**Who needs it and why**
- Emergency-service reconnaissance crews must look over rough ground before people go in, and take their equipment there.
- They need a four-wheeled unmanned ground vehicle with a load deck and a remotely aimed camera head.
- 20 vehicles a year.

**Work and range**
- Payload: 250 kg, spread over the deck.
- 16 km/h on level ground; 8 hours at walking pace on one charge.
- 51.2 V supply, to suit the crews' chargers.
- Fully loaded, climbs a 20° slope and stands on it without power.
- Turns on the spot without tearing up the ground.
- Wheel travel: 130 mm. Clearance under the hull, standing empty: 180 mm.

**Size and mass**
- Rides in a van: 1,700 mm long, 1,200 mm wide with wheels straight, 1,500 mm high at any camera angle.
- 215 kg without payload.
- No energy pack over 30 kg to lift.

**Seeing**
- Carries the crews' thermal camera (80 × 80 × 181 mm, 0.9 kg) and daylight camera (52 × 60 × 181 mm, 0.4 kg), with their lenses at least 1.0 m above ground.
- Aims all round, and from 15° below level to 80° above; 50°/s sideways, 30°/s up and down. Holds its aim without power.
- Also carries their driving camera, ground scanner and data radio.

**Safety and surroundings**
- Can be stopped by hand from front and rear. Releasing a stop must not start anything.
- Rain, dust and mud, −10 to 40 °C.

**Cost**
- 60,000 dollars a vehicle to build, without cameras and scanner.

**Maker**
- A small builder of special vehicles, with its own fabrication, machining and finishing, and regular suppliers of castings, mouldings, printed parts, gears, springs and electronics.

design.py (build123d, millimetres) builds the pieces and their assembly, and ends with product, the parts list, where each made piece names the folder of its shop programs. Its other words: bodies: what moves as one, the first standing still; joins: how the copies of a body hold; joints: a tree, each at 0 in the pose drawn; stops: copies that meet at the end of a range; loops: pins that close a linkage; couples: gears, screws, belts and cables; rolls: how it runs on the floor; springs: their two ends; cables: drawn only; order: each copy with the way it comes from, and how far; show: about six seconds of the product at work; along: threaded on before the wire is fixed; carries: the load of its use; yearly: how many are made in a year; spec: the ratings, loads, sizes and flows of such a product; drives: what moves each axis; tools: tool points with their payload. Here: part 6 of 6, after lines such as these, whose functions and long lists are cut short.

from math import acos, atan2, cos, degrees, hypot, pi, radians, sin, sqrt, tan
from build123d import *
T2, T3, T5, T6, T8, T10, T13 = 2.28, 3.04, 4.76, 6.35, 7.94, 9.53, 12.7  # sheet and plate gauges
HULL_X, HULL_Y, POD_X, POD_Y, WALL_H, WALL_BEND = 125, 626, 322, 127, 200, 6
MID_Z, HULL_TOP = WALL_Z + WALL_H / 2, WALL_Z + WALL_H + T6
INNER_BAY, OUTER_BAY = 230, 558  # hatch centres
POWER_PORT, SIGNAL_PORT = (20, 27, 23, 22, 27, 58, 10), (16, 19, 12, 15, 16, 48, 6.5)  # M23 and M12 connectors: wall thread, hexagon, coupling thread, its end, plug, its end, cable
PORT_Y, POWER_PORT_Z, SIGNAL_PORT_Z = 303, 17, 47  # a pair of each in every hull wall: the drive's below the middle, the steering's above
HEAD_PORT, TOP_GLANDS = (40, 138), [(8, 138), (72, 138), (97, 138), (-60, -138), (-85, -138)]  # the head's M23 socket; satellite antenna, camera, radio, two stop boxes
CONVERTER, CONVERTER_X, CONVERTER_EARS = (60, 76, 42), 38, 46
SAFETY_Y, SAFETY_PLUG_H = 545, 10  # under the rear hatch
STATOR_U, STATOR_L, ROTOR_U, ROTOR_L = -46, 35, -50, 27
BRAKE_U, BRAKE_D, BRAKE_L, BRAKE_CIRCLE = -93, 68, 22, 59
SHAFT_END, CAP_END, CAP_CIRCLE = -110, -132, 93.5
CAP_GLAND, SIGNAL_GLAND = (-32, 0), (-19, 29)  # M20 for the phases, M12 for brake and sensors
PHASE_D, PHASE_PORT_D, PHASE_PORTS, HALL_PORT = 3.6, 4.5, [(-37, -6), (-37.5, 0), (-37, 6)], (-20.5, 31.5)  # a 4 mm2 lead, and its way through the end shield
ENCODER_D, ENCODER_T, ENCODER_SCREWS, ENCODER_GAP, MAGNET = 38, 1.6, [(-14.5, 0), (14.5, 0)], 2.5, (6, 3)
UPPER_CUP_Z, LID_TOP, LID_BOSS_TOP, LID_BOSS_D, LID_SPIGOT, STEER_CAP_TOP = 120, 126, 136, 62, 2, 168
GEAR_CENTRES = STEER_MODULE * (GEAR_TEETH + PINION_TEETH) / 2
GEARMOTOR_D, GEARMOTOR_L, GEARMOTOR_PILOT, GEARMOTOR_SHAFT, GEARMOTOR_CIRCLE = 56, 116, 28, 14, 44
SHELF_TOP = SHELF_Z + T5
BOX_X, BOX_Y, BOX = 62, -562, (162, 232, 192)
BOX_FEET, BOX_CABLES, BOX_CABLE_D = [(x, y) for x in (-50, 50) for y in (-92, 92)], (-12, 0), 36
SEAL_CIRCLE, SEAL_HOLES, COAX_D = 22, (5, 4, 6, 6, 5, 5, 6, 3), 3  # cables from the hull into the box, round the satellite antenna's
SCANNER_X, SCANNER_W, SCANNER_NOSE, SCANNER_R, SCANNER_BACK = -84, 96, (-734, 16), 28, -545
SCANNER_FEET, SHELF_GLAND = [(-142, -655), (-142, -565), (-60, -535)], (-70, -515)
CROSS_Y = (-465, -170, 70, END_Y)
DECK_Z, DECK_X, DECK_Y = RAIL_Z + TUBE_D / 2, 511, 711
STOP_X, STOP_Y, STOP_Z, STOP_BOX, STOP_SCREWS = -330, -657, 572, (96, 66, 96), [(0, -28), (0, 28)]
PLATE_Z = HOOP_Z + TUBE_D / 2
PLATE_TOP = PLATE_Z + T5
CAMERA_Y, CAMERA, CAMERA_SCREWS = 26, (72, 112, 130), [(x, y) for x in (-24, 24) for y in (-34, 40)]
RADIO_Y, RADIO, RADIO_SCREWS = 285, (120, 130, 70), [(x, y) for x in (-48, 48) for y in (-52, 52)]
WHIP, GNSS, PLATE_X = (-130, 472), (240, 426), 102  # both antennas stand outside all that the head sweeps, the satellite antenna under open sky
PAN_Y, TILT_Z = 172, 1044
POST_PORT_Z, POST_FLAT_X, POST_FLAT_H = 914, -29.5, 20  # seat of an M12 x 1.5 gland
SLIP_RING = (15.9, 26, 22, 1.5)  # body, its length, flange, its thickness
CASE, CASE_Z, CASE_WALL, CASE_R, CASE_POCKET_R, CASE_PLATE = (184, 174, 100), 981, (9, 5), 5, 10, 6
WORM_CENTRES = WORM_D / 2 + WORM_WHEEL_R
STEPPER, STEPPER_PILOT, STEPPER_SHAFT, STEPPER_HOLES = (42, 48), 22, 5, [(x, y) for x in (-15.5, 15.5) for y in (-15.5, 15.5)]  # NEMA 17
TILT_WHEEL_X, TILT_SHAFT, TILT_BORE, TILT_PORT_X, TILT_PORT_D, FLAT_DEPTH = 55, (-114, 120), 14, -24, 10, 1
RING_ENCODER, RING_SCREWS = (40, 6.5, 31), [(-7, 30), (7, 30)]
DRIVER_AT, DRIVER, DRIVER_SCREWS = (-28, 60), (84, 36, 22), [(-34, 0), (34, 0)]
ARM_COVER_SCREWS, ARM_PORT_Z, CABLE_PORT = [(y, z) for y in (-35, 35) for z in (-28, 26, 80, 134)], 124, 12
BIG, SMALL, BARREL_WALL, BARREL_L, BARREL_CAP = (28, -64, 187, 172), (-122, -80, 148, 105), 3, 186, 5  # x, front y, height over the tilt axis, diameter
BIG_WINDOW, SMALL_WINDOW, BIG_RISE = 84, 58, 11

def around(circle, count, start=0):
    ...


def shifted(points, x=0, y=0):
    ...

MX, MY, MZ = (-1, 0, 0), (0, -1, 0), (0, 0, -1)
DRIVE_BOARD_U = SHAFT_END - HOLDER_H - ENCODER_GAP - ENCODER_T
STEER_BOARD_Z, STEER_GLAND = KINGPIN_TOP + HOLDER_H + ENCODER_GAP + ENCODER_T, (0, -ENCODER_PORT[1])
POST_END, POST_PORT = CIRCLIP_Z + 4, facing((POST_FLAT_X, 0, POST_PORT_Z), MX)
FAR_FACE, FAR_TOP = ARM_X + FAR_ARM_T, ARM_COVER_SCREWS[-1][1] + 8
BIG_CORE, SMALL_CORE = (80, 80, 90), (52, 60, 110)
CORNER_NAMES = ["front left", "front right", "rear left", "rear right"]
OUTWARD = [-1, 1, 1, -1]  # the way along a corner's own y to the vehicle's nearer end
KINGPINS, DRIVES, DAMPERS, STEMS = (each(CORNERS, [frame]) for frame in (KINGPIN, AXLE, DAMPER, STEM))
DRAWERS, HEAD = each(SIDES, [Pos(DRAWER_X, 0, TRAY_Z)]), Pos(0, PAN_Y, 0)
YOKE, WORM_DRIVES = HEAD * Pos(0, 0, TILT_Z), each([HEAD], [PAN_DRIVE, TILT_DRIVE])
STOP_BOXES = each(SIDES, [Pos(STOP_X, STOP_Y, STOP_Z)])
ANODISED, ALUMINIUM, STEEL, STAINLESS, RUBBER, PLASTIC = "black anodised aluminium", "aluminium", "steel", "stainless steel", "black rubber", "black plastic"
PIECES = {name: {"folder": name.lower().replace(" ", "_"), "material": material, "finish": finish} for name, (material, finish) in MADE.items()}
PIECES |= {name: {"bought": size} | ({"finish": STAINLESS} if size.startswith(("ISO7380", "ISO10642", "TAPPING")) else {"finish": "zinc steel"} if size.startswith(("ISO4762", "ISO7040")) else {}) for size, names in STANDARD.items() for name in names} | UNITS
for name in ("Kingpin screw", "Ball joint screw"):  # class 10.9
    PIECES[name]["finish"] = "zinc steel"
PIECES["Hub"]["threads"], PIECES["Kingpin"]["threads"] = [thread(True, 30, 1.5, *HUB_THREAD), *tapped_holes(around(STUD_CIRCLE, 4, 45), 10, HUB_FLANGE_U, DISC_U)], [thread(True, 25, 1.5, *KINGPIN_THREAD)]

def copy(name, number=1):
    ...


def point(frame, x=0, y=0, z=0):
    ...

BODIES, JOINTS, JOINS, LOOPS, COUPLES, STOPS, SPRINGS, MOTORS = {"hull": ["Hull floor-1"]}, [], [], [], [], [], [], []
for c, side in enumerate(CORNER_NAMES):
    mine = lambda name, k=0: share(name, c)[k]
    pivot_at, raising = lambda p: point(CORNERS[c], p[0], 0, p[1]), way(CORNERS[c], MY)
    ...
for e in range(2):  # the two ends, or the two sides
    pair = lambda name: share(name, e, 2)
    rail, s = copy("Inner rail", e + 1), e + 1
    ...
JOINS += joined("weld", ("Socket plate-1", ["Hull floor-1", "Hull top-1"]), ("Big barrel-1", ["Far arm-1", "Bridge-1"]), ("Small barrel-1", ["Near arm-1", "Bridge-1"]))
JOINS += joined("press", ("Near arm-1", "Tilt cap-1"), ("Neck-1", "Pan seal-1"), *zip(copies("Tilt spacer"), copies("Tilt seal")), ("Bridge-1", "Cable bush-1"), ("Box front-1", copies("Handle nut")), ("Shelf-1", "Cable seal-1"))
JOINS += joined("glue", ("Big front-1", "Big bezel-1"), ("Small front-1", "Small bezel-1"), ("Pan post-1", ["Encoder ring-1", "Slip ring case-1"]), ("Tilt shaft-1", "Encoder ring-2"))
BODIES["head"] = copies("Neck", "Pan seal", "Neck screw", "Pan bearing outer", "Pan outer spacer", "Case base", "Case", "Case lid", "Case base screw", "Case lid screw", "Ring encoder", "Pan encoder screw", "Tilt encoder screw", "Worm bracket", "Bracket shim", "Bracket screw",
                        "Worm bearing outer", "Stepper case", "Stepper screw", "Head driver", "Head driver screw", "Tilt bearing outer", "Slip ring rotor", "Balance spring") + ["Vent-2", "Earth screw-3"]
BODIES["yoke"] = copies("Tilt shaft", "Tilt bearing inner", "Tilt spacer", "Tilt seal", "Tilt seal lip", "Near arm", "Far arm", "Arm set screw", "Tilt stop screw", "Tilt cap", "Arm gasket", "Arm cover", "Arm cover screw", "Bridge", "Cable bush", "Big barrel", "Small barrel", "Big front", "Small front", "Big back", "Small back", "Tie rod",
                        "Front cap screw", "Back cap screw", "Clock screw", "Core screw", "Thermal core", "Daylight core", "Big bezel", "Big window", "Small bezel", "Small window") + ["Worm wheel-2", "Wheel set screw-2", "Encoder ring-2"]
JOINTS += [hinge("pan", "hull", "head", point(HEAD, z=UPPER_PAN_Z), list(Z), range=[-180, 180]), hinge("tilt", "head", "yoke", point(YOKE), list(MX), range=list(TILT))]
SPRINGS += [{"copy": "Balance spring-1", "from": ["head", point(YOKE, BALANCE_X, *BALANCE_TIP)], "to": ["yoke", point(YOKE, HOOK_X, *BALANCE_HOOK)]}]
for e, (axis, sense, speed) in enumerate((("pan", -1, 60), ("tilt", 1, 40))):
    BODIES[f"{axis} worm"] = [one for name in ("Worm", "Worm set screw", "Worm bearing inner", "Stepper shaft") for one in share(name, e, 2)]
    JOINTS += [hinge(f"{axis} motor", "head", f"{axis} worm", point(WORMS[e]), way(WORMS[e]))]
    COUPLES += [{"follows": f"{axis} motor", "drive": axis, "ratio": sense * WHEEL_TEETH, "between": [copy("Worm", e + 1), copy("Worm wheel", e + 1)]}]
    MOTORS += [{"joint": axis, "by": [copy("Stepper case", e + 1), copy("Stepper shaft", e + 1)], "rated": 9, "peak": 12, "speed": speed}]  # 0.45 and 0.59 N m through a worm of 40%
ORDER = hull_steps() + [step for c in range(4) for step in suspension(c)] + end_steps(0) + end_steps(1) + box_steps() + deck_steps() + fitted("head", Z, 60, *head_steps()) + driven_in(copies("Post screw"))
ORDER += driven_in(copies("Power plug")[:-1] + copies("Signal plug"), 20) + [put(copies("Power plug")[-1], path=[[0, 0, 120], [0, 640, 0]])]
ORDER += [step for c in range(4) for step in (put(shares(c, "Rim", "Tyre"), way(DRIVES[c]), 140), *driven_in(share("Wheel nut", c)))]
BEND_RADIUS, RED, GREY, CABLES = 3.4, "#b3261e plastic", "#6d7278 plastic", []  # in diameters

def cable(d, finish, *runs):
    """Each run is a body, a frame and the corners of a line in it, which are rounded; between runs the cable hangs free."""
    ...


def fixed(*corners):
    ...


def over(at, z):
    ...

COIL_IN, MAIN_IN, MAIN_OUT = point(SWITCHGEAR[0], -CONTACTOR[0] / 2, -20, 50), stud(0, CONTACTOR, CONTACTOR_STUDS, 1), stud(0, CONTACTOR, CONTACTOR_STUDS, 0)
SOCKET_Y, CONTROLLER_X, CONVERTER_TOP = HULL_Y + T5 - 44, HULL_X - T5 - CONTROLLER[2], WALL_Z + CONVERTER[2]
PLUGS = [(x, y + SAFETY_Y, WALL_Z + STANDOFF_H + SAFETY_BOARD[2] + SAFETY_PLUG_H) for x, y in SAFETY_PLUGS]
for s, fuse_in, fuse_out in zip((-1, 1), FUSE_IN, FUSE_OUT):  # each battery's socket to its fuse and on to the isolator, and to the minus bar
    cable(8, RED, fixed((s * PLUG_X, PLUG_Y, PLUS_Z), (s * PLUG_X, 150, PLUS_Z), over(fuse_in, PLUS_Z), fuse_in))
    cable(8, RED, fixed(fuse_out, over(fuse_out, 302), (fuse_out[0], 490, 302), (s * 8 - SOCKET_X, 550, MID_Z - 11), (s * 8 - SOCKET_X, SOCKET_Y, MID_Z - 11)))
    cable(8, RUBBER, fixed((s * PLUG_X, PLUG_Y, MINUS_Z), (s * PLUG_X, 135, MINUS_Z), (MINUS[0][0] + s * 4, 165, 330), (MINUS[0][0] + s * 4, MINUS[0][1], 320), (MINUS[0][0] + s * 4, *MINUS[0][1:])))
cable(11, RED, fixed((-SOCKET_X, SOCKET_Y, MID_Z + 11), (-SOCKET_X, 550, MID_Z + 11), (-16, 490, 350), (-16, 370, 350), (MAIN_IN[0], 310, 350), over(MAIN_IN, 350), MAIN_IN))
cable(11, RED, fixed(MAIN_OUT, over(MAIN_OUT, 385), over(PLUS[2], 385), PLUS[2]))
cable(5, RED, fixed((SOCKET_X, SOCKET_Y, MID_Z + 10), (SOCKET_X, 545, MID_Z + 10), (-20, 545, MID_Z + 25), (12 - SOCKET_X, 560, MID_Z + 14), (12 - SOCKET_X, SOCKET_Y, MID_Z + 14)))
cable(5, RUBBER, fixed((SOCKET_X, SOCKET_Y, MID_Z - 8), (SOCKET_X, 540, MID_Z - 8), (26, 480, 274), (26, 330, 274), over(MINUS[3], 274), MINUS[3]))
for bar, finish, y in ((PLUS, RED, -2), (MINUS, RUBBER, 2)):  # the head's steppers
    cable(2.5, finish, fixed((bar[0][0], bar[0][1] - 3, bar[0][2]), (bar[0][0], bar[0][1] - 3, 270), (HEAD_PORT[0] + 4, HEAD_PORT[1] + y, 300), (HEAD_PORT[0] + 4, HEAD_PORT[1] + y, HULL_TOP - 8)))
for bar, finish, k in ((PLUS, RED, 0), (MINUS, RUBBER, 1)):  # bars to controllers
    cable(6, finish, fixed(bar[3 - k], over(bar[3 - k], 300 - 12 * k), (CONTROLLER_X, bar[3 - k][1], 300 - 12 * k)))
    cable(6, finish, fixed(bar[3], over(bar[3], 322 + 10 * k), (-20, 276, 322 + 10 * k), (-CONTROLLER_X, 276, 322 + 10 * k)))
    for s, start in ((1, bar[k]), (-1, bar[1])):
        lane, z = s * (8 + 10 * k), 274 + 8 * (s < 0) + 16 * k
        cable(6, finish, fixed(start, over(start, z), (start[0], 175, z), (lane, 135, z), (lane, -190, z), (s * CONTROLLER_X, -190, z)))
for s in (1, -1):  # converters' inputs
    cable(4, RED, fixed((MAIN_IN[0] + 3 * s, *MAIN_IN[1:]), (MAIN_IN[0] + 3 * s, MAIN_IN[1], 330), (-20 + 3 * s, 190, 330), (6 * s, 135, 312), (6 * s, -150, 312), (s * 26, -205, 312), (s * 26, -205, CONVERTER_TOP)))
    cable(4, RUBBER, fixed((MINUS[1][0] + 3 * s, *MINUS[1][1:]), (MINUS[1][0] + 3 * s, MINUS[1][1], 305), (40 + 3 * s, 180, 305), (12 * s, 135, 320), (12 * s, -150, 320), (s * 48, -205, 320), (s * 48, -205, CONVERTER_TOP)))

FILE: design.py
BOX_PORT = shifted(around(SEAL_CIRCLE, len(SEAL_HOLES)), BOX_X + BOX_CABLES[0], BOX_Y + BOX_CABLES[1])
COMPUTER_X, SWITCH_X = BOX_X + BOX[0] / 2 - T3 - 58, BOX_X - BOX[0] / 2 + T3 + 28


def into_box(k, z, unit_x):
    """Forward along the hull at that height, up through shelf and box floor, and into the face of the computer or the switch."""
    x, y = BOX_PORT[k]
    corners = [(x - 30, -330, z), (x - 30, y + 60, z), (x, y, z)]
    return corners + ([(x, y, 470 + 12 * k), (unit_x, y, 470 + 12 * k)] if unit_x else [])


def from_board(k, lane, z, gap_x=None):
    """From a plug of the safety board forward beside the switchgear, and on into the gap between the batteries."""
    corners = [PLUGS[k], over(PLUGS[k], 262), (PLUGS[k][0], SAFETY_Y - 15, 262), (lane, 470, z)]
    return corners + ([(lane, 175, z), (gap_x, 130, z)] if gap_x else [])


cable(5, RUBBER, fixed((CONVERTER_X, -255, CONVERTER_TOP), (CONVERTER_X, -255, 280), *into_box(0, 280, COMPUTER_X)))
cable(5, RUBBER, fixed((-26, -255, CONVERTER_TOP), (-26, -255, 290), *into_box(4, 290, SWITCH_X)))
cable(4, GREY, fixed((SWITCH_X, BOX_Y + 50, 540), (COMPUTER_X, BOX_Y + 50, 540)))
cable(5, RUBBER, fixed(*from_board(2, -72, 258, -24), (-24, -150, 258), (-48, -255, 278), (-48, -255, CONVERTER_TOP)))
cable(4, RUBBER, fixed(*from_board(3, -84, 266), (-84, *COIL_IN[1:]), COIL_IN))
cable(3, GREY, fixed(*from_board(5, 80, 248, 24), (24, -130, 248), (0, -175, 248), (0, -330, 248), (*BOX_PORT[7], 248), (*BOX_PORT[7], 490), (COMPUTER_X, BOX_PORT[7][1], 490)))
cable(4, GREY, fixed((CONTROLLER_X, -250, 362), (45, -250, 362), *into_box(1, 362, COMPUTER_X)))
cable(4, GREY, fixed(*from_board(4, 72, 256), (72, 270, 256), (CONTROLLER_X, 270, 256)))
cable(3, GREY, fixed(PLUGS[6], over(PLUGS[6], 280), (0, 560, MID_Z), (0, HULL_Y + T5 - 30, MID_Z)))
for y in (-INNER_BAY, INNER_BAY - 45):  # CAN and brake supply from controller to controller
    cable(4, GREY, fixed((CONTROLLER_X, y, 378), (-CONTROLLER_X, y, 378)))
cable(4, GREY, fixed((-CONTROLLER_X, -182, 330), (-25, -182, 330), (-25, 182, 330), (-CONTROLLER_X, 182, 330)))

for c, side in enumerate(CORNER_NAMES):  # each corner, as drawn for the rear left one; it is mirrored for the others
    sx, sy = 1 - 2 * (c % 2), 2 * (c // 2) - 1
    mirrored = lambda *corners: fixed(*[(sx * x, sy * y, z) for x, y, z in corners])
    in_drive, on_carrier = lambda *corners: (f"{side} upright", DRIVES[c], *corners), lambda *corners: (f"{side} carrier", KINGPINS[c], *corners)
    inward, winding, (gland_x, gland_y) = -OUTWARD[c], STATOR_U - STATOR_L, SIGNAL_GLAND
    signal_z, drive_z, motor_z, encoder_z = (MID_Z + z for z in (-SIGNAL_PORT_Z, -POWER_PORT_Z, POWER_PORT_Z, SIGNAL_PORT_Z))
    power_end, signal_end = HULL_X + POWER_PORT[5], HULL_X + SIGNAL_PORT[5]
    for d, z in [(5, signal_z), (5, motor_z), (5, encoder_z)] + [(PHASE_D, drive_z + k * 4) for k in (-1, 0, 1)]:  # the sockets' leads
        cable(d, GREY, mirrored((CONTROLLER_X, 264, z), (72, 264, z), (72, PORT_Y, z), (HULL_X - 8, PORT_Y, z)))
    # each drive cable hangs in a loop that is long enough for full lock at either end of the wheel's travel
    cable(10, RUBBER, mirrored((power_end, PORT_Y, drive_z), (222, PORT_Y, drive_z), (222, 215, drive_z), (222, 215, 222), (210, 290, 244)), in_drive((-26, inward * 45, -200), (*CAP_GLAND, -200), (*CAP_GLAND, CAP_END - 3)))
    cable(6.5, RUBBER, mirrored((signal_end, PORT_Y, signal_z), (198, PORT_Y, signal_z), (198, 240, signal_z), (198, 240, 220), (196, 300, 232)), in_drive((-4, gland_y + inward * 40, -184), (*SIGNAL_GLAND, -184), (*SIGNAL_GLAND, CAP_END + 3)))
    for (x, y), start in zip(PHASE_PORTS, ((-34, -3.6), (-36, 0), (-34, 3.6))):
        cable(PHASE_D, GREY, in_drive((*start, CAP_END - 3), (*start, CAP_END + 8), (x, y, CAP_END + 17), (x, y, winding)))
    cable(2.5, GREY, in_drive((gland_x - 1, gland_y + 1.5, CAP_END + 3), (gland_x - 1, gland_y + 1.5, DRIVE_BOARD_U), (*HALL_PORT, DRIVE_BOARD_U + 6), (*HALL_PORT, winding)))
    cable(2, GREY, in_drive((gland_x + 2, gland_y - 0.5, CAP_END + 3), (gland_x + 2, gland_y - 0.5, DRIVE_BOARD_U + 3.5), (-10, 12, DRIVE_BOARD_U + ENCODER_T + 1)))
    cable(2, GREY, in_drive((gland_x, gland_y - 2, CAP_END + 3), (gland_x, gland_y - 2, BRAKE_U - BRAKE_L)))
    cable(8, RUBBER, mirrored((power_end, PORT_Y, motor_z), (215, PORT_Y, motor_z), (215, 225, motor_z), (215, 225, 430)), on_carrier((-GEAR_CENTRES, inward * 90, LID_TOP + 80), (-GEAR_CENTRES, inward * GEARMOTOR_D / 2, LID_TOP + 80)))
    cable(5, RUBBER, mirrored((signal_end, PORT_Y, encoder_z), (196, PORT_Y, encoder_z), (196, 250, encoder_z), (196, 250, 440)), on_carrier((-50, inward * 75, 225), (-28, inward * 34, 225), (*STEER_GLAND, 225), (*STEER_GLAND, STEER_BOARD_Z - ENCODER_T)))

for (x, y), k, box, lane in zip(TOP_GLANDS[3:], (1, 0), STOP_BOXES[::-1], (-72, -78)):  # stop buttons
    end, behind = point(box, 20, STOP_BOX[1] / 2, 20), point(box, 20, STOP_BOX[1] / 2 + 60, 20)
    cable(5, RUBBER, fixed(*from_board(k, lane, 248, lane + 56), (lane + 56, y, 248), (x, y, 248), (x, y, 612), (behind[0] * 0.9, y, 612), (behind[0], behind[1], 600), end))

cable(5, RUBBER, fixed((SHELF_GLAND[0], SCANNER_BACK, SHELF_TOP + 20), (SHELF_GLAND[0] - 35, -520, SHELF_TOP + 30), (SHELF_GLAND[0] - 35, SHELF_GLAND[1], 490), (*SHELF_GLAND, 490), (*SHELF_GLAND, 380), (*BOX_PORT[5], 380), (*BOX_PORT[5], 530), (SWITCH_X, BOX_PORT[5][1], 530)))


def from_switch(k, gland, z, top=520):
    """From the switch back along the hull and between the batteries, to a gland or socket in the top."""
    return [*into_box(k, z, SWITCH_X)[::-1], (BOX_PORT[k][0] - 30, gland[1] - 3, z), (*gland, z), (*gland, top)]


PORT_AT, OVER_PLATE, DRIVER_TOP, OVER_SHAFT = (0, PAN_Y, POST_PORT_Z), PLATE_TOP + 6, CASE_Z + DRIVER[2], TILT_Z + 24
cable(6, RUBBER, fixed(*from_switch(2, HEAD_PORT, 376, HULL_TOP - 8)))
# the head's cable is tied to the hoop, and passes clear over the plate's edge, below all that the barrels sweep; its ties are not drawn
cable(6.5, RUBBER, fixed((*HEAD_PORT, HULL_TOP + POWER_PORT[5]), (*HEAD_PORT, 520), (-20, 160, 640), (-20, 195, 845), (-215, 195, 845), (-215, 140, 860), (-150, 150, PLATE_Z),
                         (-PLATE_X - 8, PAN_Y, OVER_PLATE), (-84, PAN_Y, OVER_PLATE), (-60, PAN_Y, POST_PORT_Z), PORT_AT, over(PORT_AT, POST_END - SLIP_RING[1])))
cable(5, RUBBER, ("head", HEAD, (0, 0, POST_END + SLIP_RING[3] + 0.5), (0, 0, 1031), (-10, 62, 1031), (-10, 62, DRIVER_TOP)))
cable(6, RUBBER, fixed(*from_switch(3, TOP_GLANDS[1], 384), (70, 150, 640), (0, 125, 790), (0, CAMERA_Y + CAMERA[1] / 2, 800)))
cable(6, RUBBER, fixed(*from_switch(6, TOP_GLANDS[2], 384), (30, 175, 640), (20, 175, 850), (20, RADIO_Y - RADIO[1] / 2, 850)))
cable(6, RUBBER, fixed((*WHIP, PLATE_TOP - 12), (*WHIP, 822), (-100, 340, 812), (-100, 300, 850), (-RADIO[0] / 2, 300, 850)))
SEAL_AT = (BOX_X + BOX_CABLES[0], BOX_Y + BOX_CABLES[1])
cable(COAX_D, RUBBER, fixed((*GNSS, PLATE_TOP - 12), (*GNSS, 866), (78, GNSS[1], 858), (78, 200, 858), (10, 185, 835), (5, 165, 640), (*TOP_GLANDS[0], 520), (*TOP_GLANDS[0], 394),
                            (TOP_GLANDS[0][0], -250, 394), (0, -300, 384), (0, -500, 384), (SEAL_AT[0] - 8, SEAL_AT[1] + 20, 392), (*SEAL_AT, 392), (*SEAL_AT, 505), (COMPUTER_X, SEAL_AT[1], 505)))

cable(3, GREY, ("head", HEAD, (-62, 50, DRIVER_TOP), (-62, 50, 1016), (-62, -WORM_CENTRES + STEPPER[0] / 2, 1016)))
cable(3, GREY, ("head", HEAD, (DRIVER_AT[0] + DRIVER[0] / 2, 68, 995), (TILT_WHEEL_X - STEPPER[0] / 2, 68, 995)))
cable(2.5, GREY, ("head", HEAD, (0, DRIVER_AT[1] - DRIVER[1] / 2, CASE_Z + 3), (0, RING_SCREWS[0][1] + 5, CASE_Z + 3)))
cable(2.5, GREY, ("head", HEAD, (-66, 60, DRIVER_TOP), (-66, 60, 1022), (-80, 55, TILT_Z), (-80, RING_SCREWS[0][1] + 5, TILT_Z)))
CLIMB_X = FAR_FACE - 8
for y, onward in ((2.2, [(BIG[0], 2.2, ARM_PORT_Z), (BIG[0], 45, ARM_PORT_Z), (BIG[0], 45, BIG[2] + BIG_RISE - BIG_CORE[1] / 2)]),
                  (-2.2, [(BIG[0] - 20, -2.2, ARM_PORT_Z), (BIG[0] - 62, 0, 171), (SMALL[0] + 38, 0, 157.9), (SMALL[0] + 38, 30, 157.9), (SMALL[0] + SMALL_CORE[0] / 2, 40, 157.9)])):
    cable(4, RUBBER, ("head", HEAD, (-54 + 2 * y, 66, DRIVER_TOP), (-54 + 2 * y, 66, OVER_SHAFT), (-54 + 2 * y, 40, OVER_SHAFT)), ("yoke", YOKE, (TILT_PORT_X - 16, y, 22), (TILT_PORT_X + 4, y, 0), (CLIMB_X, y, 0), (CLIMB_X, y, ARM_PORT_Z), *onward))


def steered(front, rear, rise=1):
    """About its leaning kingpin a wheel dips as it steers, and its spring gives by so many degrees."""
    return {f"{side} steering": front if c < 2 else rear for c, side in enumerate(CORNER_NAMES)} | {f"{side} suspension": rise for side in CORNER_NAMES}


product = {
    "name": "Four-wheel-steer carrier with observation head",
    "yearly": 20,
    "pieces": PIECES,
    "bodies": BODIES,
    "joins": JOINS,
    "joints": JOINTS,
    "stops": STOPS,
    "loops": LOOPS,
    "couples": COUPLES,
    "springs": SPRINGS,
    "drives": MOTORS,
    "rolls": {"along": list(MY), "wheels": [[f"{side} wheel", copy("Tyre", c + 1)] for c, side in enumerate(CORNER_NAMES)]},
    "tools": [{"on": "Deck-1", "at": [0, CROSS_Y[1], DECK_Z + T3], "payload_kg": 250}],
    "carries": [{"on": ["Deck-1"], "newtons": 2450}],
    "cables": CABLES,
    "order": ORDER,
    "show": [
        {"move": {"roll": 700, "pan": 50}, "seconds": 1.6},
        {"move": {**steered(35, -35), "tilt": 45}, "seconds": 1.0},
        {"move": {**steered(-30, -30), "pan": -140, "tilt": -12}, "seconds": 1.6},
        {"move": {**steered(0, 0, 0), "front right suspension": 24, "pan": -60, "tilt": 10}, "seconds": 0.9},
        {"move": {"front right suspension": 0, "roll": 0, "pan": 0, "tilt": 0}, "seconds": 1.4},
    ],
    "spec": {"grams": 215000, "volts": 51.2, "run_hours": 8},
}
